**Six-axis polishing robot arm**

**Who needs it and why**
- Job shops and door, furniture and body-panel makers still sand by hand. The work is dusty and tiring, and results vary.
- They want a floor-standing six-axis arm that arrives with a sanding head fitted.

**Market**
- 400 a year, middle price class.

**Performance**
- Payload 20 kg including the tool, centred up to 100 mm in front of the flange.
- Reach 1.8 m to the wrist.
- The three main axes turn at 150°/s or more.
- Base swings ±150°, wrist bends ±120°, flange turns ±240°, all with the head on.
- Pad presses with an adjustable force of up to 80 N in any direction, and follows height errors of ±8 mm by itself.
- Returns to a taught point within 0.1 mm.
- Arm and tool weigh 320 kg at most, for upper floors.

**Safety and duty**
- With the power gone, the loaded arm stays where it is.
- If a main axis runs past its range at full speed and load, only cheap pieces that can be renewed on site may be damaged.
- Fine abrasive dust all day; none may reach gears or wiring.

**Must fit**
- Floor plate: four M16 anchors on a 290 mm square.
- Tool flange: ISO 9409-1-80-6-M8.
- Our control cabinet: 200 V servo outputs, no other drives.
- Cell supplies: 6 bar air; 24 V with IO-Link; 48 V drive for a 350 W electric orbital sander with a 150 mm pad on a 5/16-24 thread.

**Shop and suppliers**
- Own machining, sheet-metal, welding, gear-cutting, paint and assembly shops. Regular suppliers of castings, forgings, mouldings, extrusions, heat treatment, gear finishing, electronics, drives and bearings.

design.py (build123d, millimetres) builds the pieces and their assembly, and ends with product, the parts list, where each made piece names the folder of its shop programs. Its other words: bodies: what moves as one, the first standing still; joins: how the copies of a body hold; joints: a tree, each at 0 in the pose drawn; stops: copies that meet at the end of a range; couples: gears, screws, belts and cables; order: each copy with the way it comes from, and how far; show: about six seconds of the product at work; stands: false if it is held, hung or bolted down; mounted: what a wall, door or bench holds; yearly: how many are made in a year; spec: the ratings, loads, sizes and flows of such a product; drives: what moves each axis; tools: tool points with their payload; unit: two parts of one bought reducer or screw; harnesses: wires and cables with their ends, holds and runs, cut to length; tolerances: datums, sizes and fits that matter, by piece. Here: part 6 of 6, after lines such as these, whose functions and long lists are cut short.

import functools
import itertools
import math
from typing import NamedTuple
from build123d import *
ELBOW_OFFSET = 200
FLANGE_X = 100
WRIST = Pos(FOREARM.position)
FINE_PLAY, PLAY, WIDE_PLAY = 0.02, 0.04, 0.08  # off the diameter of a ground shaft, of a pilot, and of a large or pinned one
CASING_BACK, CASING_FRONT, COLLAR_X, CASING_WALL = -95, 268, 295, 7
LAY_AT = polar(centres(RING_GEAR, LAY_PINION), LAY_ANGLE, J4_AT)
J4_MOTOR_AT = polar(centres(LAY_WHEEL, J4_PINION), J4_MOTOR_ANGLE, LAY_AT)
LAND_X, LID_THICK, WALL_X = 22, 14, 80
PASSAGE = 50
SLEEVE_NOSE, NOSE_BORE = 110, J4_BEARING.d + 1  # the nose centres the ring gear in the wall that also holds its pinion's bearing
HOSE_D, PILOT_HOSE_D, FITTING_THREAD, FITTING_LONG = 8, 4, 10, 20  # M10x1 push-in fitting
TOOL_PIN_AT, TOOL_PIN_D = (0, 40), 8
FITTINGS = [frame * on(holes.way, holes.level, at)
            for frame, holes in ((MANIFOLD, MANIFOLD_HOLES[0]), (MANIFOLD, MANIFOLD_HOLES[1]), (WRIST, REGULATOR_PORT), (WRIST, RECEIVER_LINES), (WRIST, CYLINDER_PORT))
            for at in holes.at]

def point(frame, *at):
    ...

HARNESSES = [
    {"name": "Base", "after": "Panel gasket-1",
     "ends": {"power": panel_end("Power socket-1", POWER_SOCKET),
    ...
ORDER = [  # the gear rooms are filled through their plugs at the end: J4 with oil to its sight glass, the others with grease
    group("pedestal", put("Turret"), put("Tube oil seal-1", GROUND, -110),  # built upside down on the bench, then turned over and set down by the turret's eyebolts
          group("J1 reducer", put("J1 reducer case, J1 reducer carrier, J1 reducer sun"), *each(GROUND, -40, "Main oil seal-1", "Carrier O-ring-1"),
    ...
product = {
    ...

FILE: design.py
    "drives": [
        {"joint": "J1", "by": ["Main motor-1", "Main motor rotor-1"], "rated": 980, "peak": 2400, "speed": 195, "brake": True},
        {"joint": "J2", "by": ["Main motor-2", "Main motor rotor-2"], "rated": 1400, "peak": 3400, "speed": 175, "brake": True},
        {"joint": "J3", "by": ["Elbow motor-1", "Elbow motor rotor-1"], "rated": 510, "peak": 1300, "speed": 180, "brake": True},
        {"joint": "J4", "by": ["Wrist motor-1", "Wrist motor rotor-1"], "rated": 68, "peak": 140, "speed": 360, "brake": True},
        {"joint": "J5", "by": ["Wrist motor-2", "Wrist motor rotor-2"], "rated": 50, "peak": 96, "speed": 360, "brake": True},
        {"joint": "J6", "by": ["Wrist motor-3", "Wrist motor rotor-3"], "rated": 30, "peak": 50, "speed": 550, "brake": True, "with": "J5"},
        {"joint": "compliance", "by": ["Compliance cylinder-1", "Compliance table-1"], "rated": 120, "peak": 125, "speed": 200},
        {"joint": "pad", "by": ["Sander-1", "Sander rotor-1"], "rated": 0.33, "peak": 0.7, "speed": 60000},
    ],
    "tools": [{"on": "Tool flange-1", "at": point(WRIST, FLANGE_X, 0, 0), "payload_kg": 20}],
    "tolerances": {
        "Elbow casing": {"general": "ISO 2768-mK", "datums": [[LAND_X, -60, 125], [WALL_X + 6, SLEEVE_NOSE / 2, ELBOW_OFFSET]],  # these bores set the centres of J4's meshes
                         "features": [{"at": [WALL_X + 6, SLEEVE_NOSE / 2, ELBOW_OFFSET], "size": "H7"}, *[{"at": [WALL_X + 4, *at], "size": "H7", "position": 0.04} for at in (LAY_AT, J4_MOTOR_AT)]]},
        "Bearing sleeve": {"general": "ISO 2768-mK", "datums": [[80, 0, CASING_FRONT], [(SLEEVE_NOSE - PLAY) / 2, 0, WALL_X + 6]],
                           "features": [{"at": [(SLEEVE_NOSE - PLAY) / 2, 0, WALL_X + 6], "size": "h7"}]},
        "Tool flange": {"general": "ISO 2768-fH", "datums": [[46, 10, FLANGE_X], [PASSAGE / 2, 0, FLANGE_X - 3]],
                        "features": [{"at": [PASSAGE / 2, 0, FLANGE_X - 3], "size": "H7"}, {"at": [*TOOL_PIN_AT, FLANGE_X - 4], "size": "H7", "position": 0.03}]},
        "Tool adapter": {"general": "ISO 2768-fH", "datums": [[46, 10, 0], [(PASSAGE - WIDE_PLAY) / 2, 0, -2]],
                         "features": [{"at": [*TOOL_PIN_AT, 4], "size": "H7", "position": 0.03}]},
    },
    "harnesses": HARNESSES,
    "order": ORDER,
    "show": [
        {"move": {"J1": -30, "J2": 63, "J3": 63, "J5": 0, "J6": 180}, "seconds": 1.6},
        {"move": {"J2": 78, "J3": 73, "J5": 5, "compliance": 8, "pad": 720}, "seconds": 0.7},
        {"move": {"J1": 30, "pad": 3600}, "seconds": 1.3},
        {"move": {"J2": 88, "J3": 94, "J5": -6, "compliance": -6, "pad": 4680}, "seconds": 0.5},
        {"move": {"J1": -30, "J4": 20, "pad": 7560}, "seconds": 1.3},
        {"move": {"J1": 0, "J2": 0, "J3": 0, "J4": 0, "J5": 0, "J6": 0, "compliance": 0}, "seconds": 1.6},
    ],
    "stands": False,
    "mounted": ["Base-1"],
    "spec": {"grams": 259000, "volts": 200, "watts": 1000,
             "flows": [{"of": "air", "bar": 6, "in": point(FITTINGS[0], 0, 0, FITTING_LONG - 2), "out": point(FITTINGS[1], 0, 0, FITTING_LONG - 2), "bore": 2.5}]},
}
